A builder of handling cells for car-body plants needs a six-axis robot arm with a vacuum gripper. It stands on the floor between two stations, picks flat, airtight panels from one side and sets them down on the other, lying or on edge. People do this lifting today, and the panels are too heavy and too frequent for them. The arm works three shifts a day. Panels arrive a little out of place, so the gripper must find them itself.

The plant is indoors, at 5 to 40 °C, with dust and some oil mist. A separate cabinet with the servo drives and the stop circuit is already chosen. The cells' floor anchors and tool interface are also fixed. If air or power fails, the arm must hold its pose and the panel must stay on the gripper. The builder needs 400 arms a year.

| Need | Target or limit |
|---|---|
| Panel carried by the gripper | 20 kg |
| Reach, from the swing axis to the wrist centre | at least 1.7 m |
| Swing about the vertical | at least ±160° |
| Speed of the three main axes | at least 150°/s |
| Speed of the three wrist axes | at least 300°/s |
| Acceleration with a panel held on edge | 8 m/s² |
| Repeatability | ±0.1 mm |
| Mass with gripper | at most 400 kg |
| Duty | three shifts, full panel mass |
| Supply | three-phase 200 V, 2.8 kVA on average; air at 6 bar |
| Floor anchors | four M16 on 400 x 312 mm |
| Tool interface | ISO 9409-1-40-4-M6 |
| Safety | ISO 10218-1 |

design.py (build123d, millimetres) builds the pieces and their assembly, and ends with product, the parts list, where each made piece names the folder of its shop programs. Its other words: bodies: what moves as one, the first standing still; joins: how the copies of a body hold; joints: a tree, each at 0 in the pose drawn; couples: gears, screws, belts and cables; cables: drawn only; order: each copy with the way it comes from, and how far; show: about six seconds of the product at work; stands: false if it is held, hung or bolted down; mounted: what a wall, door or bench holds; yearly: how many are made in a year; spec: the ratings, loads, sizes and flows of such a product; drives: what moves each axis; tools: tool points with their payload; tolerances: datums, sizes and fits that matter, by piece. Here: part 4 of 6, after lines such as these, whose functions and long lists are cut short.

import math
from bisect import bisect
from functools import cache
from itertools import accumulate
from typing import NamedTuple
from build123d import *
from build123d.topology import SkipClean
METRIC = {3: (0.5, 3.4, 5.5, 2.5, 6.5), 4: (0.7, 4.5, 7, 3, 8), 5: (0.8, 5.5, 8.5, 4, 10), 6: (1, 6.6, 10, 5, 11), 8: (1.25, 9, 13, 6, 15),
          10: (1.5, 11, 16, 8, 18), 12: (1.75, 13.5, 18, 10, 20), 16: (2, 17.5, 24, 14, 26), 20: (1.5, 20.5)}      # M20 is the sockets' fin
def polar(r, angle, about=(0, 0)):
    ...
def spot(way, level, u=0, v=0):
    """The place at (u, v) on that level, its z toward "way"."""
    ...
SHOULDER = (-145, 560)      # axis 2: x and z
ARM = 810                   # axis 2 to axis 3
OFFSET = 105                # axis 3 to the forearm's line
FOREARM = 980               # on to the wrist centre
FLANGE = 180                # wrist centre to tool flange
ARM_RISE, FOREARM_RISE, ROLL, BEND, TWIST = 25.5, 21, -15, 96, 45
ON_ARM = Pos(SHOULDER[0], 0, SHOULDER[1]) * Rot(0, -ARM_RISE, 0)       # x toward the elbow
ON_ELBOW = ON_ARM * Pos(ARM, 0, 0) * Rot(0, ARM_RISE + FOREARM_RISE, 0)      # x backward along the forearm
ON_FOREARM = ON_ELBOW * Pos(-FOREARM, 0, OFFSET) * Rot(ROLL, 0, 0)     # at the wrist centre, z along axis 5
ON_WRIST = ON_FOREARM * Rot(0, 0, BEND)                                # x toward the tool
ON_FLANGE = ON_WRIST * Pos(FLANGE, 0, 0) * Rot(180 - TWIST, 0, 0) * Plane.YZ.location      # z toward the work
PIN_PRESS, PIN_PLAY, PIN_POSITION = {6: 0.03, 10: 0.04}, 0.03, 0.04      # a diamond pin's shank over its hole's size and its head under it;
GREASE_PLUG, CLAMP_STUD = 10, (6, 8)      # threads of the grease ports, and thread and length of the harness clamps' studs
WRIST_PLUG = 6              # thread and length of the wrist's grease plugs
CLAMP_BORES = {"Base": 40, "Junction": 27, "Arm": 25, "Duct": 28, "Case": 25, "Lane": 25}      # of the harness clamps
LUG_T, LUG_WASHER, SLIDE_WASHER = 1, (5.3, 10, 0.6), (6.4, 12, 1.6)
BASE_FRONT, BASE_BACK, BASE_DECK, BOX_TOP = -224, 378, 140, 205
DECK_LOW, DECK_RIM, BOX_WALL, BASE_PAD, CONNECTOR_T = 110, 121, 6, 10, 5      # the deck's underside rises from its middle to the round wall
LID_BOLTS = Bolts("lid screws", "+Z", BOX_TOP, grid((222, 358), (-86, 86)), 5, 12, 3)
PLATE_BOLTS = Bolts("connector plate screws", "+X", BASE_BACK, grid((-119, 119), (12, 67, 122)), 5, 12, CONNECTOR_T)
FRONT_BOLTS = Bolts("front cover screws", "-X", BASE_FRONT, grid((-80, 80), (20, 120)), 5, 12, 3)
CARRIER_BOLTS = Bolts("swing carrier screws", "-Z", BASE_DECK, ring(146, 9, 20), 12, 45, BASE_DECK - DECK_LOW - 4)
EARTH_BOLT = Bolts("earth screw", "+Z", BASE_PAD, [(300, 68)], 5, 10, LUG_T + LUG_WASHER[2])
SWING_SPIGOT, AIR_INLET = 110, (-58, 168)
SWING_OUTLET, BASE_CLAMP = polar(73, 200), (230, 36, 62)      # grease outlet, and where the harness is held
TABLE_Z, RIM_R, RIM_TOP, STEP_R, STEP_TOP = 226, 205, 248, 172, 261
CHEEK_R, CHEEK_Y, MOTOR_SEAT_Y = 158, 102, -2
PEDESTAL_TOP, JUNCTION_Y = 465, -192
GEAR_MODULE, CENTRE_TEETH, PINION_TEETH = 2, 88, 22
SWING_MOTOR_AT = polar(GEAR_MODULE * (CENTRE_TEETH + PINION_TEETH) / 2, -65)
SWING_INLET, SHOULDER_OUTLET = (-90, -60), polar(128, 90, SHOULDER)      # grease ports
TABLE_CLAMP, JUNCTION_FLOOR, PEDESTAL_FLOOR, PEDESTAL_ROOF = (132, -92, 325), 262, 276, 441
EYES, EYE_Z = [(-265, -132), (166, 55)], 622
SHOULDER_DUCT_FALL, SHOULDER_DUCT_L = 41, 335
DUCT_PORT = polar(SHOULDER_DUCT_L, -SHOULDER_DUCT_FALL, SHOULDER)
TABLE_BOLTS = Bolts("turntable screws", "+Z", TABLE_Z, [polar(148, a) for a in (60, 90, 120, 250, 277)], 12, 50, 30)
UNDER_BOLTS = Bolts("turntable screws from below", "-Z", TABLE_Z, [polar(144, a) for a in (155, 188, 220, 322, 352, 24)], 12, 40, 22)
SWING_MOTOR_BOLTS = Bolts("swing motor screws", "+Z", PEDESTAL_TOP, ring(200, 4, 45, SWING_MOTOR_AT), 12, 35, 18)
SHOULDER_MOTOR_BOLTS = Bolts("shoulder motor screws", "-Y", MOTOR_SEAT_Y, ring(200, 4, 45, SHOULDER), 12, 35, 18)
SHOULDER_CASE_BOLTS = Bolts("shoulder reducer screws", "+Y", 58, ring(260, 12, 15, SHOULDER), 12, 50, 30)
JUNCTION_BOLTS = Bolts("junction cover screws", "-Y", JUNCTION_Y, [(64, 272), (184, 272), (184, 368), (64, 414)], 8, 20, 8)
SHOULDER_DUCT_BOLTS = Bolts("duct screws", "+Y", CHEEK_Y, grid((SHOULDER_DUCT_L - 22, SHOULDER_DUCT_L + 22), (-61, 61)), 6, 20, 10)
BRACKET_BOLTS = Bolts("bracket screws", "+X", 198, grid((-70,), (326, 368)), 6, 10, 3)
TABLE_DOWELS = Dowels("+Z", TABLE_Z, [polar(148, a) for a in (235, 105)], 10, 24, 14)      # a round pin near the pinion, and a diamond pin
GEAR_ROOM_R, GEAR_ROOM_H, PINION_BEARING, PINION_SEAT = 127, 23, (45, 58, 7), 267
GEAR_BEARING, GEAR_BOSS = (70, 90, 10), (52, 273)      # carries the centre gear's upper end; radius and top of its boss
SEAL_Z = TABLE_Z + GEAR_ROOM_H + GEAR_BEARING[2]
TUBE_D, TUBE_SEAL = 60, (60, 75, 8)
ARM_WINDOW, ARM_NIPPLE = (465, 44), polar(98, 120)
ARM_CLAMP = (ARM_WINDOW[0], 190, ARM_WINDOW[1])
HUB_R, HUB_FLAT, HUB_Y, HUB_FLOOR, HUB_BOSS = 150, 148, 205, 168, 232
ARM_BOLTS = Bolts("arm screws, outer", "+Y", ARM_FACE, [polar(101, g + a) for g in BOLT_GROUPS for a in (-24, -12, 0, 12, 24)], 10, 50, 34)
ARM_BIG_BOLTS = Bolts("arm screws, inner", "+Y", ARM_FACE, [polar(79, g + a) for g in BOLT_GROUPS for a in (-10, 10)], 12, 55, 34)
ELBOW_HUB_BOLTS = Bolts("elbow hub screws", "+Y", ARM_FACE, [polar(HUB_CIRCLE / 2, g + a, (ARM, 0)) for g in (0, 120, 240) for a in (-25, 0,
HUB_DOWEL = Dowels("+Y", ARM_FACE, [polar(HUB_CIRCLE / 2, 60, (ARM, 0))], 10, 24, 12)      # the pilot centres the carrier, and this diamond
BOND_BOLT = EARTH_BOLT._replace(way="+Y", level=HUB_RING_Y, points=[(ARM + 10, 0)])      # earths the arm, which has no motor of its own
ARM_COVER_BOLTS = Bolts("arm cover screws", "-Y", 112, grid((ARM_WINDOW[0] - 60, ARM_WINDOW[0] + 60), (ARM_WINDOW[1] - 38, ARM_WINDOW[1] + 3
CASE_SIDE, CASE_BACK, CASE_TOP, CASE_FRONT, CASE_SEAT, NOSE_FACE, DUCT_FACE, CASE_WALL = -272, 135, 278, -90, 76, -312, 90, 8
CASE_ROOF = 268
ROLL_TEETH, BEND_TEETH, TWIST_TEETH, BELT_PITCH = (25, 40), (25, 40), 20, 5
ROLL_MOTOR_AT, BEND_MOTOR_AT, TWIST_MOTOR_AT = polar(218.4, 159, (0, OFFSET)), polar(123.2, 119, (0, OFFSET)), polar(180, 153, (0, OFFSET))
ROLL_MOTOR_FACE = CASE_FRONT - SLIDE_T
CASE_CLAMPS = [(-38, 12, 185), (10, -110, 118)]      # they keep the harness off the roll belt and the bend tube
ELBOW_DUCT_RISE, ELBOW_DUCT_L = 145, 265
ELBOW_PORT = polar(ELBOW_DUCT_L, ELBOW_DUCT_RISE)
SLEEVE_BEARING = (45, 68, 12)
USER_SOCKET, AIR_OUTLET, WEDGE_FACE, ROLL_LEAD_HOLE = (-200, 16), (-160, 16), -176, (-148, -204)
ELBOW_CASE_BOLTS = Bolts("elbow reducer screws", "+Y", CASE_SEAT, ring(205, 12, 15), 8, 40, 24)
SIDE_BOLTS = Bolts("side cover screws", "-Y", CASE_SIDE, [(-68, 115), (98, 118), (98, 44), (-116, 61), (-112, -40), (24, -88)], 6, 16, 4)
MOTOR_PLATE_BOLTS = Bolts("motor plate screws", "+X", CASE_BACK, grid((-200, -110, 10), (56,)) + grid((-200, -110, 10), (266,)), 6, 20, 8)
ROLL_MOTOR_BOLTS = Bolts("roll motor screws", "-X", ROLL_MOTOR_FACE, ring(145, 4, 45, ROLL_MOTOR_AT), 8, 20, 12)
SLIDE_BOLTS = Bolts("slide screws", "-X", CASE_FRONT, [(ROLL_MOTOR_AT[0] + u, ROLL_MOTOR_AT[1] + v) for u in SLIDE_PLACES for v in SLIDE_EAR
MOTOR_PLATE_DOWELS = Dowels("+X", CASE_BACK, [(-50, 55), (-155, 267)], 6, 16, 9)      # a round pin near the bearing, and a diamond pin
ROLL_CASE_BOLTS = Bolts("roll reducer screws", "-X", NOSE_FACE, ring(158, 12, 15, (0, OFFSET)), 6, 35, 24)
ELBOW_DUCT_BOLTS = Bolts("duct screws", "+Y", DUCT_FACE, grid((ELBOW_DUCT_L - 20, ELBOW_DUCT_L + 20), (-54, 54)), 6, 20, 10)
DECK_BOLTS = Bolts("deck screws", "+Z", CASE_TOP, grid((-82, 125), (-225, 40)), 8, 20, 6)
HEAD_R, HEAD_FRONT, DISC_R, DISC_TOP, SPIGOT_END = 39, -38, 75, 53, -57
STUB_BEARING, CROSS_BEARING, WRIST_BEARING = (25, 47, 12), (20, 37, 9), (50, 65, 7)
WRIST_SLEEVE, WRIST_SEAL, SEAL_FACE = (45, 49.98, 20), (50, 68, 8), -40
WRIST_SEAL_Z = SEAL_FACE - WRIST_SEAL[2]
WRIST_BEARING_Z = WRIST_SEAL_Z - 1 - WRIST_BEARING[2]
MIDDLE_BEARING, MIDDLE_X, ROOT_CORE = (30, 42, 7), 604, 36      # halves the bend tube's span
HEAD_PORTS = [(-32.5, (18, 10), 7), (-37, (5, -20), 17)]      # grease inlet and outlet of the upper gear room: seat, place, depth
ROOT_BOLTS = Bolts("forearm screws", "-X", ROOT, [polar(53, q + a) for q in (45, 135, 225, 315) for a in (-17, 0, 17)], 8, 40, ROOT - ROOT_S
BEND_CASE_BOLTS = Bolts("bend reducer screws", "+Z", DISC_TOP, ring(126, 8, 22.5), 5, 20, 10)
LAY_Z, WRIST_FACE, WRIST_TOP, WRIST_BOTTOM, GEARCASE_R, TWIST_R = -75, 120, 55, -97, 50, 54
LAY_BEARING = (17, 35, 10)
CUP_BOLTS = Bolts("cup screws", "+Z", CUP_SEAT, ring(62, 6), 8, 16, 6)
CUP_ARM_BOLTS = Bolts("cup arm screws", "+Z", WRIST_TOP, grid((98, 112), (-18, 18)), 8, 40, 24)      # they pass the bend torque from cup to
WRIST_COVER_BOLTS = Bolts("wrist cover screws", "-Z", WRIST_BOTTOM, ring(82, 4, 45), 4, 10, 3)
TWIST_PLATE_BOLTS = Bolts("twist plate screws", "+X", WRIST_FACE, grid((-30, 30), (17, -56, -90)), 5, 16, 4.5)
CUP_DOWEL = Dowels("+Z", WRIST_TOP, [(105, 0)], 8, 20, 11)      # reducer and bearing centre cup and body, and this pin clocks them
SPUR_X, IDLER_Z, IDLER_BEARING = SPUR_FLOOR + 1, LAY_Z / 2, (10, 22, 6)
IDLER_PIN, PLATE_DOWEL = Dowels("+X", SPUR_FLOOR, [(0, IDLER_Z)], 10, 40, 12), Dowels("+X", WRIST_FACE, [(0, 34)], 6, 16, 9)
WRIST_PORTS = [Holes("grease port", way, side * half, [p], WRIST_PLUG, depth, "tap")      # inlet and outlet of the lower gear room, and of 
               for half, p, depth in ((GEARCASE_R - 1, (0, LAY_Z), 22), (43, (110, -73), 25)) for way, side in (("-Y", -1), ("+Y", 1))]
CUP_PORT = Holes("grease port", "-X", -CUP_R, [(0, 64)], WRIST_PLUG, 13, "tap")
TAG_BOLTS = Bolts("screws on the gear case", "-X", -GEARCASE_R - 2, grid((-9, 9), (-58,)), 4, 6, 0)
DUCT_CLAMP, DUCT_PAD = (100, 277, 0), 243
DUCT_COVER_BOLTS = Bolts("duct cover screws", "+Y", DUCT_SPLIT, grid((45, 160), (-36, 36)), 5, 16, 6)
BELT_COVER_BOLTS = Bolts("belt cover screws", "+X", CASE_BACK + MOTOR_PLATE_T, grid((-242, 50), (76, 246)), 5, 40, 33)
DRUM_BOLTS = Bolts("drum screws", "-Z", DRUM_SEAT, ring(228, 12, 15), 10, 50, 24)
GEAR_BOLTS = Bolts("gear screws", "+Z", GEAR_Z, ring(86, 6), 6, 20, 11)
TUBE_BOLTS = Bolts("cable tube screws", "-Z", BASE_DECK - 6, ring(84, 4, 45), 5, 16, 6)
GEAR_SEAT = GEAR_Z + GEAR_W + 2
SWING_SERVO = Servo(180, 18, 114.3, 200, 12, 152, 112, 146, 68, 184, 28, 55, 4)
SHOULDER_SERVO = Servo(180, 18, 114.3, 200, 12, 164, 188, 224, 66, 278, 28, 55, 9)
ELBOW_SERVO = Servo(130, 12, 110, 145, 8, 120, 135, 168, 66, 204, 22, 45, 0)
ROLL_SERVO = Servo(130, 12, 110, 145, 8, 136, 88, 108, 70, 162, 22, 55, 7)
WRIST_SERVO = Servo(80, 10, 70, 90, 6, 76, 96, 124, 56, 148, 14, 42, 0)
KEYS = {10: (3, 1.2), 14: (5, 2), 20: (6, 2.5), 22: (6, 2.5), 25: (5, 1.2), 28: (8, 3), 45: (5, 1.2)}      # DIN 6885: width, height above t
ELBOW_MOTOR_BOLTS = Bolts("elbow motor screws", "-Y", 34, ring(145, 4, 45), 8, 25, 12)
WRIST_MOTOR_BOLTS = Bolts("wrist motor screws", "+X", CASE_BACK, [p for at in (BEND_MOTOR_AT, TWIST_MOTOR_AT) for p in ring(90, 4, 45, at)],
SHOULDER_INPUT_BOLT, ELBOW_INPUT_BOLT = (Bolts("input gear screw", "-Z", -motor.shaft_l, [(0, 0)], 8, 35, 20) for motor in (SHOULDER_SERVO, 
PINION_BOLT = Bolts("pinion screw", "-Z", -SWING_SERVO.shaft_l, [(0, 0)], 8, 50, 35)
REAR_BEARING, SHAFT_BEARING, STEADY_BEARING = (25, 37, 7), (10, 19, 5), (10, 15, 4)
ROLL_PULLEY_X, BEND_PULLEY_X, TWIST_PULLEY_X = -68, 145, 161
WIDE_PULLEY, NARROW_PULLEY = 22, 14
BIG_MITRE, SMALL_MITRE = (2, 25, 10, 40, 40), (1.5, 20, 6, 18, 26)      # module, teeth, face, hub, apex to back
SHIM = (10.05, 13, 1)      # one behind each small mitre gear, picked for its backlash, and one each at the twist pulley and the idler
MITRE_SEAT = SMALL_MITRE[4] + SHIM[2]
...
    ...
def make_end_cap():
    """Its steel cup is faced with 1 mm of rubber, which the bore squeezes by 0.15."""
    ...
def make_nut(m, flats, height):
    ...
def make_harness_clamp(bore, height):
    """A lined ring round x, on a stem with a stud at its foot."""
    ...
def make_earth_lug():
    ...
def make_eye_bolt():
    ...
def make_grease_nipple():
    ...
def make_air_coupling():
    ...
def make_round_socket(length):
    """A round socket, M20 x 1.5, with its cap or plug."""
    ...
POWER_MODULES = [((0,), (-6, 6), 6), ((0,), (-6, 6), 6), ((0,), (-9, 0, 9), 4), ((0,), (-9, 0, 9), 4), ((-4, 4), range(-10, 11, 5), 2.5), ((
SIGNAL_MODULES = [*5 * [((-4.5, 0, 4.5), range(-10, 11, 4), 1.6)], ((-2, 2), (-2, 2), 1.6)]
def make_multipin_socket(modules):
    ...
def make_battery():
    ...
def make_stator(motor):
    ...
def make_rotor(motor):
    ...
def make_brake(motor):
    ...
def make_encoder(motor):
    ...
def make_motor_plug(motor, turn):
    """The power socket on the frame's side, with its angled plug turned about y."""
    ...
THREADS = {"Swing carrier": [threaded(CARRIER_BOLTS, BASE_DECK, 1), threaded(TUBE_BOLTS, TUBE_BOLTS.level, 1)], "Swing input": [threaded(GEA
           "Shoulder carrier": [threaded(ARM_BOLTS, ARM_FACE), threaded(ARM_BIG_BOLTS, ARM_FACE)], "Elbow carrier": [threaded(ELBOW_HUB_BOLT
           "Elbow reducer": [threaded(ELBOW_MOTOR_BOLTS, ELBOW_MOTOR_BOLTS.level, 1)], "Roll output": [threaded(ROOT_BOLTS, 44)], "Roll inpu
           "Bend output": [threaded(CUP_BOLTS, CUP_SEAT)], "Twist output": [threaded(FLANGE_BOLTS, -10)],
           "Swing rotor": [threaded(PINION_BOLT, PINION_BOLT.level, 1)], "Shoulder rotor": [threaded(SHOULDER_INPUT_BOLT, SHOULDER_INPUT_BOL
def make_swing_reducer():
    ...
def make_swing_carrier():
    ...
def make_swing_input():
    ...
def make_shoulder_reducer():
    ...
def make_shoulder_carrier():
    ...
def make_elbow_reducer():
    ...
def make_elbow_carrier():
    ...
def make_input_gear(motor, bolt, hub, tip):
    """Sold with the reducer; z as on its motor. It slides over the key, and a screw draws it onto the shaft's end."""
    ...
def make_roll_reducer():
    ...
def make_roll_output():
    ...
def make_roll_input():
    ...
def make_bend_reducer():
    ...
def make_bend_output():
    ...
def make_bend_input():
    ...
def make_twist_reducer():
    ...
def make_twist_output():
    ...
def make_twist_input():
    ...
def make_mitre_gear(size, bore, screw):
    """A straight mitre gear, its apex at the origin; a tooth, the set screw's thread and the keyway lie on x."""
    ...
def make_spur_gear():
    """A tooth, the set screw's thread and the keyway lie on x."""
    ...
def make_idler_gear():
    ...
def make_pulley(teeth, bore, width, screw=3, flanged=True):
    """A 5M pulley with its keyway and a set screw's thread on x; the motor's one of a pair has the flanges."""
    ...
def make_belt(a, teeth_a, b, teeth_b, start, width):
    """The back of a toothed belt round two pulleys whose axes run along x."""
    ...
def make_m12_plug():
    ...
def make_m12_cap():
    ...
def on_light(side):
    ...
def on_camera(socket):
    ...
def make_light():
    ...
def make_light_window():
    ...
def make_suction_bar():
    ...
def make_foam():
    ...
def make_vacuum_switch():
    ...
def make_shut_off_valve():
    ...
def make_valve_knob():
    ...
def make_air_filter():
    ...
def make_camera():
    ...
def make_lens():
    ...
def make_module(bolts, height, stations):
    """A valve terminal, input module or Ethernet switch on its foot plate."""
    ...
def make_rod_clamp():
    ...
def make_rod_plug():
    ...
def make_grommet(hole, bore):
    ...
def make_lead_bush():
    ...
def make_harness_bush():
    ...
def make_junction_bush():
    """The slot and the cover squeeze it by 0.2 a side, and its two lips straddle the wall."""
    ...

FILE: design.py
def make_cable_tie():
    """Round the end of the front conduit, and through a slot of the channel."""
    x, y, z = TIE_AT
    wall = CHANNEL_Y - CHANNEL_W / 2
    loop = make_hull(outline(circles=[(y, z, 17.6)], boxes=[(wall, -CHANNEL_H, wall + CHANNEL_T, 5 - CHANNEL_H)]).edges())
    band = offset(loop, 1.6) - loop
    with BuildPart() as piece:
        add(slab("X", band, x - 3.8, x + 3.8))
    return piece.part


def make_conduit_clamp():
    z, spigot = BAR_T + CLAMP_H, (SPRING_D - SPRING_WIRE) / 2
    with BuildPart() as piece:
        add(slab("X", outline(circles=[(CLAMP_Y, z, 38)], boxes=[(CLAMP_Y - 36, BAR_T, CLAMP_Y + 36, z + 10)]), CLAMP_X - 14, CLAMP_X + 14))
        add(turned("X", [(0, CLAMP_X - 22), (26, CLAMP_X - 22), (33, CLAMP_X - 14), (34, CLAMP_X + 18), (spigot, CLAMP_X + 18), (spigot, CLAMP_X + 30), (0, CLAMP_X + 30)], (CLAMP_Y, z)))
        add(rod("X", CONDUIT_D + 2, CLAMP_X - 22, CLAMP_X + 30, (CLAMP_Y, z)), mode=Mode.SUBTRACT)
        add([rod("Z", 6, BAR_T, BAR_T + 12, p) for p in CLAMP_BOLTS.points], mode=Mode.SUBTRACT)
    return piece.part


def on_bar(x):
    return (ON_BAR * Pos(x, CLAMP_Y, BAR_T + CLAMP_H)).position


@cache
def conduit_way():
    """From the clamp, back past the elbow and round into the valve box."""
    end = Vector(VALVE_BOX[2] + 12, *CONDUIT_IN)
    return Edge.make_spline([on_bar(CLAMP_X + 32), *CONDUIT_WAY, end], [on_bar(1) - on_bar(0), Vector(-1, 0, 0)], scale=False)


def conduit_frames(count, start=0.0, end=1.0):
    way, frames, across = conduit_way(), [], Vector(0, 1, 0)
    for k in range(count + 1):
        t = start + (end - start) * k / count
        ahead = way % t
        across = (across - ahead * across.dot(ahead)).normalized()
        frames.append(Plane(way @ t, across, ahead))
    return frames


def make_conduit():
    frames, r = conduit_frames(200), CONDUIT_D / 2
    ball = min(range(len(frames)), key=lambda k: (frames[k].origin - Vector(CONDUIT_WAY[5])).length)
    radii = [r - 2.5 * (k % 2) + max(0, 13 - 0.75 * (k - ball) ** 2 * 1.3) * (abs(k - ball) < 4) for k in range(len(frames))]      # corrugations, and a protector ball
    fitting = [(1, r + 5), (12, r + 5), (12.01, r - 2), (11.99 + BOX_T, r - 2), (12 + BOX_T, r + 4), (20, r + 4)]      # its lock nut grips the box's wall
    sections = [(frames[0].offset(-54), r), *zip(frames, radii), *((frames[-1].offset(along), radius) for along, radius in fitting)]
    walls = [Solid.make_loft([Wire.make_circle(radius, plane) for plane, radius in rows], True) for rows in (sections, [(plane, r - 5) for plane, _ in sections])]
    ends = [Face(Wire.make_circle(radius, plane), [Wire.make_circle(r - 5, plane)]) for plane, radius in (sections[0], sections[-1])]
    return Solid(Shell([*(f for wall in walls for f in wall.faces() if len(f.edges()) > 1), *ends]))


def make_return_spring():
    steps = 12
    frames = conduit_frames(SPRING_TURNS * steps, 0.003, 0.425)
    frames[:0] = [conduit_frames(1)[0].offset(-11.4 + k * 0.55 + max(0, k - steps) ** 2 * 0.04) for k in range(steps + 8)]      # a close turn grips the clamp's spigot
    coil = Edge.make_spline([f.from_local_coords((*polar(SPRING_D / 2, 360 * k / steps), 0)) for k, f in enumerate(frames)])
    with BuildPart() as piece:
        with BuildSketch(Plane(coil @ 0, z_dir=coil % 0)):
            Circle(SPRING_WIRE / 2)
        sweep(path=coil, is_frenet=True)
    return piece.part


# ---- Where things sit
FLOOR = Location()
ON_SHOULDER_DUCT = Pos(SHOULDER[0], 0, SHOULDER[1]) * Rot(0, SHOULDER_DUCT_FALL, 0)
ON_ELBOW_DUCT = ON_ELBOW * Rot(0, -ELBOW_DUCT_RISE, 0)
MESH = math.degrees(math.atan2(SWING_MOTOR_AT[1], SWING_MOTOR_AT[0]))
ON_CENTRE_GEAR = Rot(0, 0, MESH)
ON_PINION = Pos(*SWING_MOTOR_AT) * Rot(0, 0, MESH + 180 + 180 / PINION_TEETH)
SWING_MOTOR = spot("+Z", PEDESTAL_TOP, *SWING_MOTOR_AT) * Rot(0, 0, 180)
SWING_ROTOR = ON_PINION * Pos(0, 0, PEDESTAL_TOP)
SWING_ENCODER = SWING_MOTOR * Rot(0, 0, 90)
SHOULDER_MOTOR = spot("-Y", MOTOR_SEAT_Y, *SHOULDER) * Rot(0, 0, 180)
ELBOW_MOTOR = ON_ELBOW * spot("-Y", ELBOW_MOTOR_BOLTS.level)
ROLL_MOTOR = ON_ELBOW * spot("-X", ROLL_MOTOR_FACE, *ROLL_MOTOR_AT)
BEND_MOTOR = ON_ELBOW * spot("-X", CASE_BACK, *BEND_MOTOR_AT) * Rot(0, 0, -90)
TWIST_MOTOR = ON_ELBOW * spot("-X", CASE_BACK, *TWIST_MOTOR_AT)
SHOULDER_CASE, SHOULDER_CARRIER = spot("+Y", 0, *SHOULDER), ON_ARM * spot("+Y", 0)
ELBOW_CASE, ELBOW_CARRIER = ON_ELBOW * spot("+Y", 0), ON_ARM * spot("+Y", 0, ARM)
ROLL_CASE, ROLL_OUTPUT = ON_ELBOW * spot("-X", NOSE_FACE, 0, OFFSET), ON_FOREARM * spot("-X", FOREARM + NOSE_FACE)
TWIST_CASE = ON_WRIST * spot("+X", FLANGE)
ON_BEND_INPUT = ON_FOREARM * Rot(0, 0, 180 / BIG_MITRE[1])
ON_CROSS_SHAFT = ON_FOREARM * Rot(0, 0, 180 / SMALL_MITRE[1])
LAY_TURN = BEND % (360 / SMALL_MITRE[1])
ON_LAY_SHAFT = ON_WRIST * Pos(0, 0, LAY_Z) * Rot(LAY_TURN, 0, 0) * Pos(0, 0, -LAY_Z)
SWING_PLUG_TURN, SHOULDER_PLUG_TURN = -32, 115


def along_x(x, z=0, up=1):
    """On an axis along x, with its own x up or down."""
    return Plane((x, 0, z), (0, 0, up), (1, 0, 0)).location


def set_in(place, shaft, at, length):
    """A set screw on the x of a hub, its tip on the key."""
    return place * spot("+X", shaft / 2 + KEYS[shaft][1] + length, 0, at)


def key_in(place, shaft, at):
    """The key under a hub."""
    return place * Pos(key_floor(shaft), 0, at) * make_key(KEYS[shaft][0], KEY_L[shaft])


BEND_GEAR, TWIST_GEAR = ON_FOREARM * along_x(0), ON_FOREARM * along_x(0, up=-1)
CROSS_GEARS = [ON_CROSS_SHAFT * spot("-Z", 0), ON_CROSS_SHAFT * spot("+Z", LAY_Z)]
LAY_GEAR, LAY_SPUR = ON_LAY_SHAFT * along_x(0, LAY_Z), ON_LAY_SHAFT * along_x(SPUR_X, LAY_Z)
SMALL_MITRES = [TWIST_GEAR, *CROSS_GEARS, LAY_GEAR]
IDLER = ON_WRIST * along_x(SPUR_X, IDLER_Z) * Rot(0, 0, -LAY_TURN)
INPUT_SPUR = ON_WRIST * along_x(SPUR_X) * Rot(0, 0, LAY_TURN)
ROLL_PULLEY = ON_ELBOW * along_x(ROLL_PULLEY_X, OFFSET)
BEND_PULLEY, TWIST_PULLEY = ON_FOREARM * along_x(FOREARM + BEND_PULLEY_X), ON_FOREARM * along_x(FOREARM + TWIST_PULLEY_X, up=-1)

KEYED_PULLEYS = [      # place, shaft, width: on the roll, bend and twist motors
    (ROLL_MOTOR * Pos(0, 0, ROLL_MOTOR_FACE - ROLL_PULLEY_X - WIDE_PULLEY), ROLL_SERVO.shaft, WIDE_PULLEY), (BEND_MOTOR * Pos(0, 0, CASE_BACK - BEND_PULLEY_X - NARROW_PULLEY), WRIST_SERVO.shaft, NARROW_PULLEY),
    (TWIST_MOTOR * Pos(0, 0, CASE_BACK - TWIST_PULLEY_X - NARROW_PULLEY), WRIST_SERVO.shaft, NARROW_PULLEY)]
SMALL_KEYS = [*((place, 10, MITRE_KEY) for place in SMALL_MITRES), (TWIST_PULLEY, 10, NARROW_PULLEY / 2), (LAY_SPUR, 10, SPUR_KEY)]
LOW_KEYS = [(ROLL_PULLEY, SLEEVE_BEARING[0], WIDE_PULLEY / 2), (BEND_PULLEY, 25, NARROW_PULLEY / 2), (BEND_GEAR, 25, BIG_MITRE_SCREW)]
SHIMS = [*(place * Pos(0, 0, SMALL_MITRE[4]) for place in SMALL_MITRES), *(place * Pos(0, 0, -SHIM[2]) for place in (TWIST_PULLEY, IDLER))]
EARTH_POINTS = [spot("+Z", EARTH_BOLT.level, *EARTH_BOLT.points[0]), ON_ARM * spot("+Y", BOND_BOLT.level, *BOND_BOLT.points[0]) * Rot(0, 0, 180)]
WRIST_PLUGS = [*(ON_FOREARM * spot("-Y", level - 1, *p) for level, p, _ in HEAD_PORTS), *(ON_WRIST * spot(port.way, port.level, *port.points[0]) for port in (*WRIST_PORTS, CUP_PORT))]
LIGHT_SOCKETS = {(k, side): ON_GRIPPER * Pos(0, 0, FRAME_T) * place * on_light(side) for k, place in enumerate(LIGHTS) for side in (-1, 1)}
LAST_SOCKET = (2, -1)      # on the light beside the camera; it ends the chain, and has a cap
PLUGGED_SOCKETS = [socket for socket in LIGHT_SOCKETS if socket != LAST_SOCKET]
CAMERA_PLUGS = [ON_GRIPPER * Pos(*CAMERA_AT, FRAME_T) * on_camera(socket) for socket in CAMERA_SOCKETS]
AIR_COUPLINGS = [spot("+X", 372, *AIR_INLET), ON_ELBOW * spot("-X", WEDGE_FACE, *AIR_OUTLET)]
GREASE_PORTS = [spot("-Z", DECK_LOW, *SWING_OUTLET), spot("+Z", STEP_TOP - 1.5, *SWING_INLET), spot("-Y", 0, *SHOULDER_OUTLET)]
BEARINGS = {      # size, number, places; all are sealed, and keep the wrist's three grease rooms apart
    "Pinion": (PINION_BEARING, "6809-2RS", [ON_PINION * Pos(0, 0, PINION_SEAT)]),
    "Gear": (GEAR_BEARING, "6814-2RS", [ON_CENTRE_GEAR * Pos(0, 0, GEAR_SEAT)]),
    "Sleeve": (SLEEVE_BEARING, "6909-2RS", [ON_ELBOW * along_x(-96, OFFSET)]),
    "Stub": (STUB_BEARING, "6005-2RS", [ON_FOREARM * along_x(x) for x in (40, 52)]),
    "Middle": (MIDDLE_BEARING, "6806-2RS", [ON_FOREARM * along_x(MIDDLE_X)]),
    "Rear": (REAR_BEARING, "6805-2RS", [ON_FOREARM * along_x(FOREARM + CASE_BACK)]),
    "Shaft": (SHAFT_BEARING, "6800-2RS", [ON_FOREARM * along_x(x) for x in (MITRE_SEAT, FOREARM + 155)]),
    "Steady": (STEADY_BEARING, "6700-2RS", [ON_FOREARM * along_x(x + 5) for x in BUSH_X]),
    "Cross": (CROSS_BEARING, "6904-2RS", [ON_FOREARM * Pos(0, 0, z) for z in (-39, -48)]),
    "Wrist": (WRIST_BEARING, "6810-2RS", [ON_FOREARM * Pos(0, 0, WRIST_BEARING_Z)]),
    "Lay": (LAY_BEARING, "6003-2RS", [ON_WRIST * along_x(x, LAY_Z) for x in (34, 86)]),
    "Idler": (IDLER_BEARING, "6900-2RS", [IDLER * Pos(0, 0, z) for z in (0, IDLER_BEARING[2])])}
FLOATING = ("Pinion", "Gear", "Sleeve", "Middle", "Rear", "Shaft", "Steady", "Wrist")      # one of their rings is free on its seat, and only the balls place it
SCREWS = {      # body, frame, screws
    "Lid screw": ("base", FLOOR, LID_BOLTS), "Plate screw": ("base", FLOOR, PLATE_BOLTS), "Front screw": ("base", FLOOR, FRONT_BOLTS),
    "Carrier screw": ("base", FLOOR, CARRIER_BOLTS), "Tube screw": ("base", FLOOR, TUBE_BOLTS), "Socket screw": ("base", FLOOR, SOCKET_BOLTS), "Shelf screw": ("base", FLOOR, SHELF_BOLTS),
    "Earth screw": ("base", FLOOR, EARTH_BOLT), "Board screw": ("base", FLOOR, BOARD_BOLTS), "Battery screw": ("base", FLOOR, BATTERY_BOLTS),
    "Drum screw": ("turntable", FLOOR, DRUM_BOLTS), "Table screw": ("turntable", FLOOR, TABLE_BOLTS), "Under screw": ("turntable", FLOOR, UNDER_BOLTS),
    "Gear screw": ("centre gear", ON_CENTRE_GEAR, GEAR_BOLTS), "Swing motor screw": ("turntable", FLOOR, SWING_MOTOR_BOLTS), "Shoulder motor screw": ("turntable", FLOOR, SHOULDER_MOTOR_BOLTS),
    "Shoulder case screw": ("turntable", FLOOR, SHOULDER_CASE_BOLTS), "Junction screw": ("turntable", FLOOR, JUNCTION_BOLTS), "Bracket screw": ("turntable", FLOOR, BRACKET_BOLTS),
    "Shoulder duct screw": ("turntable", ON_SHOULDER_DUCT, SHOULDER_DUCT_BOLTS),
    "Pinion screw": ("swing rotor", SWING_ROTOR, PINION_BOLT), "Shoulder input screw": ("shoulder rotor", SHOULDER_MOTOR, SHOULDER_INPUT_BOLT), "Elbow input screw": ("elbow rotor", ELBOW_MOTOR, ELBOW_INPUT_BOLT),
    "Arm screw": ("arm", ON_ARM, ARM_BOLTS), "Big arm screw": ("arm", ON_ARM, ARM_BIG_BOLTS), "Hub screw": ("arm", ON_ARM, ELBOW_HUB_BOLTS), "Arm cover screw": ("arm", ON_ARM, ARM_COVER_BOLTS),
    "Elbow case screw": ("elbow", ON_ELBOW, ELBOW_CASE_BOLTS), "Elbow motor screw": ("elbow", ON_ELBOW, ELBOW_MOTOR_BOLTS), "Side screw": ("elbow", ON_ELBOW, SIDE_BOLTS),
    "Motor plate screw": ("elbow", ON_ELBOW, MOTOR_PLATE_BOLTS), "Roll motor screw": ("elbow", ON_ELBOW, ROLL_MOTOR_BOLTS), "Roll case screw": ("elbow", ON_ELBOW, ROLL_CASE_BOLTS),
    "Wrist motor screw": ("elbow", ON_ELBOW, WRIST_MOTOR_BOLTS), "Belt cover screw": ("elbow", ON_ELBOW, BELT_COVER_BOLTS), "Elbow duct screw": ("elbow", ON_ELBOW_DUCT, ELBOW_DUCT_BOLTS),
    "Duct cover screw": ("elbow", ON_ELBOW_DUCT, DUCT_COVER_BOLTS), "Deck screw": ("elbow", ON_ELBOW, DECK_BOLTS), "Valve box screw": ("elbow", ON_ELBOW, VALVE_BOLTS),
    "Small box screw": ("elbow", ON_ELBOW, MODULE_BOLTS), "Rod screw": ("elbow", ON_ELBOW, ROD_BOLTS), "Bar screw": ("elbow", ON_ELBOW, BAR_BOLTS), "Clamp screw": ("elbow", ON_ELBOW * ON_BAR, CLAMP_BOLTS),
    "Sleeve screw": ("roll input", ON_ELBOW, SLEEVE_BOLTS), "Root screw": ("forearm", ON_FOREARM, ROOT_BOLTS), "Bend case screw": ("forearm", ON_FOREARM, BEND_CASE_BOLTS),
    "Cup screw": ("wrist", ON_WRIST, CUP_BOLTS), "Cup arm screw": ("wrist", ON_WRIST, CUP_ARM_BOLTS), "Wrist cover screw": ("wrist", ON_WRIST, WRIST_COVER_BOLTS),
    "Twist plate screw": ("wrist", ON_WRIST, TWIST_PLATE_BOLTS), "Twist case screw": ("wrist", ON_WRIST, TWIST_CASE_BOLTS),
    "Flange screw": ("tool", ON_FLANGE, FLANGE_BOLTS), "Tool screw": ("tool", ON_FLANGE, TOOL_BOLTS), "Frame screw": ("tool", ON_GRIPPER, FRAME_BOLTS),
    "Tool plate screw": ("tool", ON_GRIPPER, TOOL_PLATE_BOLTS), "Light screw": ("tool", ON_GRIPPER, LIGHT_BOLTS), "Post screw": ("tool", ON_GRIPPER, POST_BOLTS),
    "Block screw": ("tool", ON_GRIPPER, BLOCK_BOLTS), "Camera screw": ("tool", ON_GRIPPER, CAMERA_BOLTS), "In-line screw": ("tool", ON_GRIPPER, INLINE_BOLTS),
    "Bond screw": ("arm", ON_ARM, BOND_BOLT), "Slide screw": ("elbow", ON_ELBOW, SLIDE_BOLTS), "Switch screw": ("elbow", ON_ELBOW, SWITCH_BOLTS), "Gear case screw": ("wrist", ON_WRIST, TAG_BOLTS)}


def screws(name):
    _, frame, bolts = SCREWS[name]
    return [frame * head * make_screw(bolts.m, bolts.length) for head in bolts.heads()]


def dowels(frame, pins):
    return [frame * foot * make_dowel(pins.d, pins.length) for foot in pins.feet()]


def pin_holes(along, *sets):
    """The tolerances of one piece's holes for these pins, named by a point "along" each from the face that it stands on."""
    return {"features": [{"at": at(spot(pins.way, pins.level, *p), 0, 0, along), "size": "H7", "position": PIN_POSITION} for pins in sets for p in pins.points]}


def diamond_pin(frame, pins, centre):
    """The last pin of a set. Its relief points to the round pin or pilot at "centre", so that their distance may scatter."""
    foot = pins.feet()[-1]
    way = spot(pins.way, 0, *centre).position - spot(pins.way, 0, *pins.points[-1]).position
    return frame * Plane(foot.position, way, foot.z_axis.direction).location * make_diamond_pin(pins.d, pins.length, pins.deep)


def washers(name, size):
    """Under the heads of a set of screws."""
    _, frame, bolts = SCREWS[name]
    return [frame * head * Pos(0, 0, -size[2]) * make_ring(*size) for head in bolts.heads()]


def inner_rings(name):
    return [place * make_inner_ring(BEARINGS[name][0], name in FLOATING) for place in BEARINGS[name][2]]


def outer_rings(name):
    return [place * make_outer_ring(BEARINGS[name][0], name in FLOATING) for place in BEARINGS[name][2]]


def keyed_pulley(number, teeth):
    place, shaft, width = KEYED_PULLEYS[number]
    return place * make_pulley(teeth, shaft, width)


def lid_screw_places(way):
    return [ON_ELBOW * spot(way, box[1] - BOX_T - LID_PLAY if way == "-Y" else box[3] + BOX_T + LID_PLAY, (box[0] + box[2]) / 2 + s, DECK_TOP + box[4] - LID_SCREW_DROP)
            for box in (VALVE_BOX, SMALL_BOX) for s in lid_screws(box)]


if __name__ == "__main__":
    channel, light, block, post, bush = make_channel(), make_light(), make_guide_block(), make_post(), make_shaft_bush()
    small_mitre = make_mitre_gear(SMALL_MITRE, 10, 3)
    assembly = Compound(children=[
        FLOOR * make_base(),  # Base-1
        FLOOR * make_base_lid(),  # Base lid-1
        FLOOR * make_front_cover(),  # Front cover-1
        FLOOR * make_connector_plate(),  # Connector plate-1
        spot("+X", SOCKET_BOLTS.level, SOCKET_Y, SOCKETS_Z[0]) * make_multipin_socket(POWER_MODULES),  # Multipin socket-1
        spot("+X", SOCKET_BOLTS.level, SOCKET_Y, SOCKETS_Z[1]) * make_multipin_socket(SIGNAL_MODULES),  # Signal socket-1
        *[spot("-X", BASE_FRONT - COVER_T, *p) * make_round_socket(30) for p in FRONT_SOCKETS],  # Capped socket
        *[spot("+X", BASE_FRONT, *p) * make_nut(20, 24, 4) for p in FRONT_SOCKETS],  # Socket nut
        *[place * make_air_coupling() for place in AIR_COUPLINGS],  # Air coupling
        FLOOR * make_shelf(),  # Battery shelf-1
        *[Pos(x, y, SHELF_Z) * make_ring(*STANDOFF) for x, y in SHELF_STANDOFFS],  # Standoff
        *[place * make_earth_lug() for place in EARTH_POINTS],  # Earth lug
        *[place * Pos(0, 0, LUG_T) * make_ring(*LUG_WASHER) for place in EARTH_POINTS],  # Lock washer
        Pos(*BASE_CLAMP[:2], BASE_PAD) * make_harness_clamp(CLAMP_BORES["Base"], BASE_CLAMP[2] - BASE_PAD),  # Base harness clamp-1
        Pos(*TABLE_CLAMP[:2], JUNCTION_FLOOR) * Rot(0, 0, 90) * make_harness_clamp(CLAMP_BORES["Junction"], TABLE_CLAMP[2] - JUNCTION_FLOOR),  # Junction harness clamp-1
        ON_ARM * spot("+Y", ARM_COVER_BOLTS.level, *ARM_CLAMP[::2]) * make_harness_clamp(CLAMP_BORES["Arm"], ARM_CLAMP[1] - ARM_COVER_BOLTS.level),  # Arm harness clamp-1
        ON_ARM * spot("-Y", ARM_COVER_BOLTS.above(ARM_COVER_BOLTS.grip), *ARM_CLAMP[::2]) * make_nut(6, 10, 5.2),  # Clamp nut-1
        ON_ELBOW_DUCT * spot("+Y", DUCT_PAD, *DUCT_CLAMP[::2]) * make_harness_clamp(CLAMP_BORES["Duct"], DUCT_CLAMP[1] - DUCT_PAD),  # Duct harness clamp-1
        ON_ELBOW * spot("-Z", CASE_ROOF, *CASE_CLAMPS[0][:2]) * make_harness_clamp(CLAMP_BORES["Case"], CASE_ROOF - CASE_CLAMPS[0][2]),  # Case harness clamp-1
        ON_ELBOW * spot("-Z", CASE_ROOF, *CASE_CLAMPS[1][:2]) * Rot(0, 0, 90) * make_harness_clamp(CLAMP_BORES["Lane"], CASE_ROOF - CASE_CLAMPS[1][2]),  # Lane harness clamp-1
        *[place * make_harness_bush() for place in (spot("+Y", CHEEK_Y, *DUCT_PORT), ON_ELBOW * spot("+Y", DUCT_FACE, *ELBOW_PORT))],  # Harness bush
        FLOOR * make_junction_bush(),  # Junction bush-1
        *[port * make_set_screw(GREASE_PLUG, 10) for port in GREASE_PORTS],  # Grease plug
        *[port * make_set_screw(WRIST_PLUG, WRIST_PLUG) for port in WRIST_PLUGS],  # Wrist grease plug
        Pos(*BOARD_AT, BOARD_Z) * make_battery_board(),  # Battery board-1
        Pos(*BATTERY_AT, BATTERY_BOLTS.level) * make_battery(),  # Battery-1
        FLOOR * make_cable_tube(),  # Cable tube-1
        FLOOR * make_swing_carrier(),  # Swing carrier-1
        FLOOR * make_swing_reducer(),  # Swing reducer-1
        *[Pos(0, 0, z) * make_ring(156.1, 176, 11.8) for z in (164.1, 194.1)],  # Swing main bearing
        Pos(0, 0, 198) * make_o_ring(194),  # Swing O-ring-1
        ON_CENTRE_GEAR * make_swing_input(),  # Swing input-1
        ON_CENTRE_GEAR * make_centre_gear(),  # Centre gear-1
        FLOOR * make_turn_drum(),  # Turn drum-1
        dowels(FLOOR, TABLE_DOWELS)[0],  # Table dowel-1
        diamond_pin(FLOOR, TABLE_DOWELS, TABLE_DOWELS.points[0]),  # Table diamond pin-1
        FLOOR * make_turntable(),  # Turntable-1
        Pos(0, 0, SEAL_Z) * make_lip_seal(TUBE_SEAL),  # Tube seal-1
        FLOOR * make_junction_cover(),  # Junction cover-1
        FLOOR * make_bracket(),  # Cable bracket-1
        *[Pos(x, y, EYE_Z) * Rot(0, 0, turn) * make_eye_bolt() for (x, y), turn in zip(EYES, (-50, 85))],  # Eye bolt
        ON_PINION * make_swing_pinion(),  # Swing pinion-1
        SWING_MOTOR * make_stator(SWING_SERVO),  # Swing stator-1
        SWING_ROTOR * make_rotor(SWING_SERVO),  # Swing rotor-1
        SWING_MOTOR * make_brake(SWING_SERVO),  # Swing brake-1
        SWING_ENCODER * make_encoder(SWING_SERVO),  # Swing encoder-1
        SWING_MOTOR * make_motor_plug(SWING_SERVO, SWING_PLUG_TURN),  # Swing plug-1
        SHOULDER_MOTOR * make_stator(SHOULDER_SERVO),  # Shoulder stator-1
        SHOULDER_MOTOR * make_rotor(SHOULDER_SERVO),  # Shoulder rotor-1
        SHOULDER_MOTOR * make_brake(SHOULDER_SERVO),  # Shoulder brake-1
        SHOULDER_MOTOR * make_encoder(SHOULDER_SERVO),  # Shoulder encoder-1
        SHOULDER_MOTOR * make_motor_plug(SHOULDER_SERVO, SHOULDER_PLUG_TURN),  # Shoulder plug-1
        SHOULDER_MOTOR * make_input_gear(SHOULDER_SERVO, SHOULDER_INPUT_BOLT, 48, 108),  # Shoulder input-1
        SHOULDER_CASE * make_shoulder_reducer(),  # Shoulder reducer-1
        *[SHOULDER_CASE * Pos(0, 0, z) * make_ring(176.1, 204, 15.8) for z in (33.1, 83.1)],  # Shoulder main bearing
        SHOULDER_CASE * Pos(0, 0, 46) * make_o_ring(235),  # Shoulder O-ring-1
        SHOULDER_CARRIER * make_shoulder_carrier(),  # Shoulder carrier-1
        ON_SHOULDER_DUCT * make_shoulder_duct(),  # Shoulder duct-1
        ON_ARM * make_lower_arm(),  # Lower arm-1
        ON_ARM * make_arm_cover(),  # Arm cover-1
        ON_ARM * make_clamp_ring(),  # Clamp ring-1
        diamond_pin(ON_ARM, HUB_DOWEL, (ARM, 0)),  # Hub dowel-1
        ON_ARM * spot("+Y", HUB_FLOOR - 2, *ARM_NIPPLE) * make_grease_nipple(),  # Grease nipple-1
        ELBOW_CARRIER * make_elbow_carrier(),  # Elbow carrier-1
        ELBOW_CASE * make_elbow_reducer(),  # Elbow reducer-1
        *[ELBOW_CASE * Pos(0, 0, z) * make_ring(132.1, 156, 11.8) for z in (58.1, 92.1)],  # Elbow main bearing
        ELBOW_CASE * Pos(0, 0, 66) * make_o_ring(183),  # Elbow O-ring-1
        ELBOW_MOTOR * make_input_gear(ELBOW_SERVO, ELBOW_INPUT_BOLT, 36, 74),  # Elbow input-1
        ELBOW_MOTOR * make_stator(ELBOW_SERVO),  # Elbow stator-1
        ELBOW_MOTOR * make_rotor(ELBOW_SERVO),  # Elbow rotor-1
        ELBOW_MOTOR * make_brake(ELBOW_SERVO),  # Elbow brake-1
        ELBOW_MOTOR * make_encoder(ELBOW_SERVO),  # Elbow encoder-1

        ON_ELBOW * make_elbow_housing(),  # Elbow housing-1
        ON_ELBOW * make_side_cover(),  # Side cover-1
        ON_ELBOW * make_motor_plate(),  # Motor plate-1
        dowels(ON_ELBOW, MOTOR_PLATE_DOWELS)[0],  # Motor plate dowel-1
        diamond_pin(ON_ELBOW, MOTOR_PLATE_DOWELS, MOTOR_PLATE_DOWELS.points[0]),  # Motor plate diamond pin-1
        ON_ELBOW * make_motor_slide(),  # Motor slide-1
        *washers("Slide screw", SLIDE_WASHER),  # Slide washer
        ON_ELBOW * make_belt_cover(),  # Belt cover-1
        ON_ELBOW_DUCT * make_elbow_duct(),  # Elbow duct-1
        ON_ELBOW_DUCT * make_duct_cover(),  # Duct cover-1
        ON_ELBOW * spot("-X", WEDGE_FACE, *USER_SOCKET) * make_round_socket(104),  # User plug-1
        ROLL_MOTOR * make_stator(ROLL_SERVO),  # Roll stator-1
        ROLL_MOTOR * make_rotor(ROLL_SERVO),  # Roll rotor-1
        ROLL_MOTOR * make_brake(ROLL_SERVO),  # Roll brake-1
        ROLL_MOTOR * make_encoder(ROLL_SERVO),  # Roll encoder-1
        keyed_pulley(0, ROLL_TEETH[0]),  # Roll motor pulley-1
        ROLL_PULLEY * make_pulley(ROLL_TEETH[1], SLEEVE_BEARING[0], WIDE_PULLEY, 5, False),  # Roll pulley-1
        ON_ELBOW * make_belt(ROLL_MOTOR_AT, ROLL_TEETH[0], (0, OFFSET), ROLL_TEETH[1], ROLL_PULLEY_X + 3.5, 15),  # Roll belt-1
        ON_ELBOW * make_roll_sleeve(),  # Roll sleeve-1
        ROLL_CASE * make_roll_reducer(),  # Roll reducer-1
        ROLL_CASE * Pos(0, 0, 6.1) * make_ring(108.1, 124, 13.8),  # Roll roller bearing-1
        ROLL_CASE * make_roll_input(),  # Roll input-1
        ROLL_OUTPUT * make_roll_output(),  # Roll output-1
        *[motor * make_stator(WRIST_SERVO) for motor in (BEND_MOTOR, TWIST_MOTOR)],  # Wrist stator
        *[motor * make_rotor(WRIST_SERVO) for motor in (BEND_MOTOR, TWIST_MOTOR)],  # Wrist rotor
        *[motor * make_brake(WRIST_SERVO) for motor in (BEND_MOTOR, TWIST_MOTOR)],  # Wrist brake
        *[motor * make_encoder(WRIST_SERVO) for motor in (BEND_MOTOR, TWIST_MOTOR)],  # Wrist encoder
        keyed_pulley(1, BEND_TEETH[0]),  # Bend motor pulley-1
        keyed_pulley(2, TWIST_TEETH),  # Twist motor pulley-1
        BEND_PULLEY * make_pulley(BEND_TEETH[1], 25, NARROW_PULLEY, 5, False),  # Bend pulley-1
        TWIST_PULLEY * make_pulley(TWIST_TEETH, 10, NARROW_PULLEY, 4, False),  # Twist pulley-1
        *[set_in(place, shaft, width / 2, 3) * make_set_screw(3, 3) for place, shaft, width in KEYED_PULLEYS],  # Key set screw
        ON_ELBOW * make_belt(BEND_MOTOR_AT, BEND_TEETH[0], (0, OFFSET), BEND_TEETH[1], BEND_PULLEY_X + 2.5, 9),  # Bend belt-1
        ON_ELBOW * make_belt(TWIST_MOTOR_AT, TWIST_TEETH, (0, OFFSET), TWIST_TEETH, TWIST_PULLEY_X + 2.5, 9),  # Twist belt-1
        *[place * make_spur_gear() for place in (LAY_SPUR, INPUT_SPUR)],  # Spur gear
        *[set_in(place, 10, SPUR_SCREW, 6) * make_set_screw(4, 6) for place in (LAY_SPUR, INPUT_SPUR)],  # Spur set screw
        IDLER * make_idler_gear(),  # Idler gear-1
        *dowels(ON_WRIST, IDLER_PIN),  # Idler pin
        diamond_pin(ON_WRIST, PLATE_DOWEL, IDLER_PIN.points[0]),  # Twist plate dowel-1
        *dowels(ON_WRIST, CUP_DOWEL),  # Cup dowel
        *[key_in(*seat) for seat in SMALL_KEYS],  # Small key
        *[key_in(*seat) for seat in LOW_KEYS],  # Low key
        ON_FOREARM * make_forearm(),  # Forearm-1
        ON_FOREARM * along_x(HEAD_FRONT) * make_end_cap(),  # End cap-1
        ON_FOREARM * make_bend_tube(),  # Bend tube-1
        ON_FOREARM * make_front_stub(),  # Front stub-1
        ON_FOREARM * make_rear_stub(),  # Rear stub-1
        *[ON_FOREARM * Pos(x, 0, 0) * bush for x in BUSH_X],  # Shaft bush
        ON_FOREARM * make_twist_shaft(),  # Twist shaft-1
        *[place * make_ring(*SHIM) for place in SHIMS],  # Shim
        BEND_GEAR * make_mitre_gear(BIG_MITRE, 25, 5),  # Tube mitre gear-1
        ON_BEND_INPUT * make_mitre_gear(BIG_MITRE, 20, 5),  # Bend mitre gear-1
        set_in(ON_BEND_INPUT, 20, BIG_MITRE_SCREW, 6) * make_set_screw(5, 6),  # Mitre set screw-1
        *[place * small_mitre for place in SMALL_MITRES],  # Small mitre gear
        *[set_in(place, 10, MITRE_SCREW, 3) * make_set_screw(3, 3) for place in SMALL_MITRES],  # Gear set screw
        set_in(TWIST_PULLEY, 10, NARROW_PULLEY / 2, 6) * make_set_screw(4, 6),  # Pulley set screw-1
        *[set_in(*seat, 5) * make_set_screw(5, 5) for seat in LOW_KEYS],  # Large set screw
        ON_CROSS_SHAFT * make_cross_shaft(),  # Cross shaft-1
        ON_LAY_SHAFT * make_lay_shaft(),  # Lay shaft-1
        ON_FOREARM * make_bend_reducer(),  # Bend reducer-1
        ON_FOREARM * Pos(0, 0, 64.1) * make_ring(82.1, 92, 7.8),  # Bend roller bearing-1
        ON_BEND_INPUT * make_bend_input(),  # Bend input-1
        ON_WRIST * make_bend_output(),  # Bend output-1
        ON_WRIST * make_wrist_body(),  # Wrist body-1
        ON_FOREARM * Pos(0, 0, SPIGOT_END) * make_wrist_sleeve(),  # Wrist sleeve-1
        ON_WRIST * Pos(0, 0, WRIST_SEAL_Z) * make_lip_seal(WRIST_SEAL),  # Wrist seal-1
        ON_WRIST * make_wrist_cup(),  # Wrist cup-1
        ON_WRIST * make_wrist_cover(),  # Wrist cover-1
        ON_WRIST * make_twist_plate(),  # Twist plate-1
        TWIST_CASE * make_twist_reducer(),  # Twist reducer-1
        TWIST_CASE * Pos(0, 0, -31.9) * make_ring(60.1, 70, 7.8),  # Twist roller bearing-1
        INPUT_SPUR * Pos(0, 0, FLANGE - SPUR_X) * make_twist_input(),  # Twist input-1
        ON_FLANGE * make_twist_output(),  # Twist output-1
        ON_FLANGE * make_tool_flange(),  # Tool flange-1
        diamond_pin(ON_FLANGE, FLANGE_DOWEL, (0, 0)),  # Flange dowel-1
        ON_FLANGE * Pos(*TOOL_DOWEL, -8) * make_dowel(6, 16),  # Tool dowel-1
        ON_GRIPPER * make_tool_plate(),  # Tool plate-1
        ON_GRIPPER * make_gripper_frame(),  # Gripper frame-1
        *[ON_GRIPPER * Pos(0, y, 0) * channel for y in (-CHANNEL_Y, CHANNEL_Y)],  # Channel
        *[ON_GRIPPER * Pos(*p) * block for p in POSTS],  # Guide block
        *[ON_GRIPPER * Pos(*p) * post for p in POSTS],  # Post
        ON_GRIPPER * make_suction_bar(),  # Suction bar-1
        ON_GRIPPER * make_foam(),  # Foam-1
        *washers("Post screw", POST_WASHER),  # Post washer
        ON_GRIPPER * spot("-Z", BAR_Z, *VACUUM_SWITCH_AT) * make_vacuum_switch(),  # Vacuum switch-1
        ON_GRIPPER * make_shut_off_valve(),  # Shut-off valve-1
        ON_GRIPPER * make_valve_knob(),  # Valve knob-1
        ON_GRIPPER * make_air_filter(),  # Air filter-1
        *[ON_GRIPPER * Pos(0, 0, FRAME_T) * place * light for place in LIGHTS],  # Bar light
        *[ON_GRIPPER * Pos(0, 0, FRAME_T) * place * make_light_window() for place in LIGHTS],  # Light window
        ON_GRIPPER * Pos(*CAMERA_AT, FRAME_T) * make_camera(),  # Camera-1
        ON_GRIPPER * Pos(*CAMERA_AT, FRAME_T) * make_lens(),  # Lens-1
        *[LIGHT_SOCKETS[socket] * make_m12_plug() for socket in PLUGGED_SOCKETS],  # Light plug
        LIGHT_SOCKETS[LAST_SOCKET] * make_m12_cap(),  # Light cap-1
        *[place * make_m12_plug() for place in CAMERA_PLUGS],  # Camera plug
        ON_GRIPPER * make_cable_tie(),  # Cable tie-1
        *[ON_GRIPPER * Plane(place, z_dir=way).location * make_ring(*HOSE_TIE) for place, way in HOSE_LOOP[:2]],  # Hose tie
        ON_ELBOW * make_deck(),  # Deck-1
        ON_ELBOW * make_valve_box(),  # Valve box-1
        ON_ELBOW * make_valve_lid(),  # Valve lid-1
        ON_ELBOW * make_small_box(),  # Small box-1
        ON_ELBOW * make_small_lid(),  # Small lid-1
        ON_ELBOW * make_module(VALVE_BOLTS, 52, 6),  # Valve terminal-1
        ON_ELBOW * make_module(MODULE_BOLTS, 30, 2),  # Input module-1
        ON_ELBOW * make_module(SWITCH_BOLTS, 30, 1),  # Ethernet switch-1
        *[place * make_screw(3, 8) for way in ("-Y", "+Y") for place in lid_screw_places(way)],  # Box screw
        *[place * spot("-Z", -BOX_T - LID_PLAY) * make_ring(*STANDOFF) for way in ("-Y", "+Y") for place in lid_screw_places(way)],  # Box standoff
        ON_ELBOW * spot("-X", VALVE_BOX[0], SUPPLY_Y, ENTRY_Z) * make_grommet(*LARGE_GROMMET),  # Large grommet-1
        *[ON_ELBOW * spot(way, x, 0, ENTRY_Z) * make_grommet(*SMALL_GROMMET) for way, x in (("-X", VALVE_BOX[0]), ("+X", SMALL_BOX[2]))],  # Small grommet
        ON_ELBOW * Pos(*ROLL_LEAD_HOLE, 65) * make_lead_bush(),  # Lead bush-1
        ON_ELBOW * make_cross_rod(),  # Cross rod-1
        *[ON_ELBOW * Pos(0, y, 0) * make_rod_clamp() for y in ROD_CLAMP_Y],  # Rod clamp
        *[ON_ELBOW * spot(way, y, *ROD_AT) * make_rod_plug() for way, y in zip(("-Y", "+Y"), ROD_Y)],  # Rod plug
        ON_ELBOW * make_clamp_bar(),  # Clamp bar-1
        ON_ELBOW * ON_BAR * make_conduit_clamp(),  # Conduit clamp-1
        ON_ELBOW * make_conduit(),  # Conduit-1
        ON_ELBOW * make_return_spring(),  # Return spring-1
        *inner_rings("Pinion"),  # Pinion bearing inner
        *outer_rings("Pinion"),  # Pinion bearing outer
        *inner_rings("Sleeve"),  # Sleeve bearing inner
        *outer_rings("Sleeve"),  # Sleeve bearing outer
        *inner_rings("Stub"),  # Stub bearing inner
        *outer_rings("Stub"),  # Stub bearing outer
        *inner_rings("Rear"),  # Rear bearing inner
        *outer_rings("Rear"),  # Rear bearing outer
        *inner_rings("Shaft"),  # Shaft bearing inner
        *outer_rings("Shaft"),  # Shaft bearing outer
        *inner_rings("Cross"),  # Cross bearing inner
        *outer_rings("Cross"),  # Cross bearing outer
        *inner_rings("Wrist"),  # Wrist bearing inner
        *outer_rings("Wrist"),  # Wrist bearing outer
        *inner_rings("Lay"),  # Lay bearing inner
        *outer_rings("Lay"),  # Lay bearing outer
        *inner_rings("Gear"),  # Gear bearing inner
        *outer_rings("Gear"),  # Gear bearing outer
        *inner_rings("Middle"),  # Middle bearing inner
        *outer_rings("Middle"),  # Middle bearing outer
        *inner_rings("Steady"),  # Steady bearing inner
        *outer_rings("Steady"),  # Steady bearing outer
        *inner_rings("Idler"),  # Idler bearing inner
        *outer_rings("Idler"),  # Idler bearing outer
        *screws("Lid screw"),  # Lid screw
        *screws("Plate screw"),  # Plate screw
        *screws("Front screw"),  # Front screw
        *screws("Carrier screw"),  # Carrier screw
        *screws("Tube screw"),  # Tube screw
        *screws("Socket screw"),  # Socket screw
        *screws("Shelf screw"),  # Shelf screw
        *screws("Earth screw"),  # Earth screw
        *screws("Board screw"),  # Board screw
        *screws("Battery screw"),  # Battery screw
        *screws("Drum screw"),  # Drum screw
        *screws("Table screw"),  # Table screw
        *screws("Under screw"),  # Under screw
        *screws("Gear screw"),  # Gear screw
        *screws("Swing motor screw"),  # Swing motor screw
        *screws("Shoulder motor screw"),  # Shoulder motor screw
        *screws("Shoulder case screw"),  # Shoulder case screw
        *screws("Junction screw"),  # Junction screw
        *screws("Bracket screw"),  # Bracket screw
        *screws("Shoulder duct screw"),  # Shoulder duct screw
        *screws("Pinion screw"),  # Pinion screw
        *screws("Shoulder input screw"),  # Shoulder input screw
        *screws("Elbow input screw"),  # Elbow input screw
        *screws("Arm screw"),  # Arm screw
        *screws("Big arm screw"),  # Big arm screw
        *screws("Hub screw"),  # Hub screw
        *screws("Arm cover screw"),  # Arm cover screw
        *screws("Elbow case screw"),  # Elbow case screw
        *screws("Elbow motor screw"),  # Elbow motor screw
        *screws("Side screw"),  # Side screw
        *screws("Motor plate screw"),  # Motor plate screw
        *screws("Roll motor screw"),  # Roll motor screw
        *screws("Roll case screw"),  # Roll case screw
        *screws("Wrist motor screw"),  # Wrist motor screw
        *screws("Belt cover screw"),  # Belt cover screw
        *screws("Elbow duct screw"),  # Elbow duct screw
        *screws("Duct cover screw"),  # Duct cover screw
        *screws("Deck screw"),  # Deck screw
        *screws("Valve box screw"),  # Valve box screw
        *screws("Small box screw"),  # Small box screw
        *screws("Rod screw"),  # Rod screw
        *screws("Bar screw"),  # Bar screw
        *screws("Clamp screw"),  # Clamp screw
        *screws("Sleeve screw"),  # Sleeve screw
        *screws("Root screw"),  # Root screw
        *screws("Bend case screw"),  # Bend case screw
        *screws("Cup screw"),  # Cup screw
        *screws("Cup arm screw"),  # Cup arm screw
        *screws("Wrist cover screw"),  # Wrist cover screw
        *screws("Twist plate screw"),  # Twist plate screw
        *screws("Twist case screw"),  # Twist case screw
        *screws("Flange screw"),  # Flange screw
        *screws("Tool screw"),  # Tool screw
        *screws("Frame screw"),  # Frame screw
        *screws("Tool plate screw"),  # Tool plate screw
        *screws("Light screw"),  # Light screw
        *screws("Post screw"),  # Post screw
        *screws("Block screw"),  # Block screw
        *screws("Camera screw"),  # Camera screw
        *screws("In-line screw"),  # In-line screw
        *screws("Bond screw"),  # Bond screw
        *screws("Slide screw"),  # Slide screw
        *screws("Switch screw"),  # Switch screw
        *screws("Gear case screw"),  # Gear case screw
    ])


# ---- The product
def at(frame, *point):
    return [round(v, 3) for v in (frame * Pos(*point)).position]


def toward(frame, *way):
    return [round(v, 6) for v in ((frame * Pos(*way)).position - frame.position).normalized()]


def many(name, count):
    return [f"{name}-{k + 1}" for k in range(count)]


def named(*names):
    """Copies by name: all screws of a set, a numbered copy, or else the only one."""
    return [copy for n in names for copy in (many(n, len(SCREWS[n][2].points)) if n in SCREWS else [n] if n[0] == "@" or n.rpartition("-")[2].isdigit() else [n + "-1"])]


def rings(name, side, *numbers):
    return [f"{name} bearing {side}-{k}" for k in numbers or range(1, len(BEARINGS[name][2]) + 1)]


def put(names, frame=None, way=None, travel=0):
    step = {"put": named(*names) if isinstance(names, list) else named(names)}
    return {**step, "from": toward(frame, *way), "travel": travel} if way else step


def drive_in(name, side=None, *numbers):
    """A set of screws goes in along its axis; those under an overhang come from the side first."""
    _, frame, bolts = SCREWS[name]
    step = put([f"{name}-{k}" for k in numbers] or name, frame * bolts.heads()[0], UP, bolts.length + 2)
    return {"put": step["put"], "path": [[step["travel"] * v for v in step["from"]], [120 * v for v in toward(frame, *side)]]} if side else step


def fit_bearing(name, frame, way, travel, *numbers):
    return put(rings(name, "inner", *numbers) + rings(name, "outer", *numbers), frame, way, travel)


def key_screw(number):
    return put(f"Key set screw-{number + 1}", KEYED_PULLEYS[number][0], BACK, 14)


def fit_key(name, number):
    return put(f"{name}-{number}", (SMALL_KEYS if name == "Small key" else LOW_KEYS)[number - 1][0], BACK, 5)


def plug_in(name, socket, past_camera=False):
    """An M12 plug or cap goes on along its socket; beside the camera it comes down from the front first."""
    step = put(name, socket, UP, M12_PLUG[1] + 2)
    return {"put": step["put"], "path": [[step["travel"] * v for v in step["from"]], [120 * v for v in toward(ON_GRIPPER, *UP)]]} if past_camera else step


def fit_plugs(*numbers):
    return [put(f"Wrist grease plug-{k}", WRIST_PLUGS[k - 1], UP, 12) for k in numbers]


def group(name, *steps):
    return {"group": name, "steps": list(steps)}


def servo(name, k=1):
    return [f"{name} {part}-{k}" for part in ("stator", "rotor", "brake", "encoder")] + ([f"{name} plug-1"] if name in ("Swing", "Shoulder") else [])


def made(name, material, finish, folder=None):
    return {name: {"folder": folder or name.lower().replace(" ", "_"), "material": material, "finish": finish}}


def thread(d, start, end, male=False):
    return {"male": male, "d": d, "pitch": METRIC[d][0], "from": list(start), "to": list(end)}


def m12_thread(place=FLOOR, male=False):
    """M12 x 1, on a sensor's socket or in the nut of its plug."""
    return {**thread(M12_SOCKET[0], at(place, *ORIGIN), at(place, 0, 0, 3 - M12_SOCKET[1] if male else -M12_PLUG[1]), male), "pitch": 1}


def on_key(m, shaft, outer, at):
    """The thread of a hub's set screw."""
    return [thread(m, (shaft / 2 + KEYS[shaft][1] + 0.3, 0, at), (outer, 0, at))]


def bought(name, what, finish, grams, threads=(), **more):
    threads = [*threads, *(thread(d, (*p, start), (*p, end)) for points, d, start, end in THREADS.get(name, ()) for p in points)]
    return {name: {"bought": what, "finish": finish, "grams": grams, **({"threads": threads} if threads else {}), **more}}


def unit(what, *parts):
    return {name: entry for part in parts for name, entry in bought(part[0], what, *part[1:]).items()}


def servo_unit(name, what, grams, threads=()):
    plug = [(f"{name} plug", "#7d8078 paint", 120)] if name in ("Swing", "Shoulder") else []
    return unit(f"AC servo motor {what}, wound for 5000 rpm at most, with 24 V holding brake and absolute encoder", (f"{name} stator", BLACK, round(0.6 * grams), threads), (f"{name} rotor", "steel", round(0.22 * grams)),
                (f"{name} brake", BLACK, round(0.14 * grams)), (f"{name} encoder", "black plastic", round(0.04 * grams)), *plug)


def hinge(name, on, moves, frame, point, way, span=None, **more):
    return {"name": name, "type": "hinge", "on": on, "moves": moves, "at": at(frame, *point), "axis": toward(frame, *way), **({"range": list(span)} if span else {}), **more}


def couple(follows, drive, follower, driver, **how):
    return {"follows": follows, "drive": drive, "between": named(follower, driver), **how}


UP, DOWN, BACK, FRONT, FAR, NEAR, ORIGIN = (0, 0, 1), (0, 0, -1), (1, 0, 0), (-1, 0, 0), (0, 1, 0), (0, -1, 0), (0, 0, 0)
GREY, DARK, BLACK, PALE = "#b4b6ac paint", "#4c4f50 paint", "#2b2c2f paint", "#c3cbc0 paint"
ALU, CAST_ALU, SHEET_ALU, SHEET = "aluminium 6061-T6", "aluminium A356", "aluminium 5052-H32", "steel DC01"

PIECES = {
    **made("Base", "cast iron", DARK), **made("Base lid", SHEET, DARK), **made("Front cover", SHEET, DARK), **made("Connector plate", SHEET, DARK), **made("Battery shelf", SHEET, "zinc steel"),
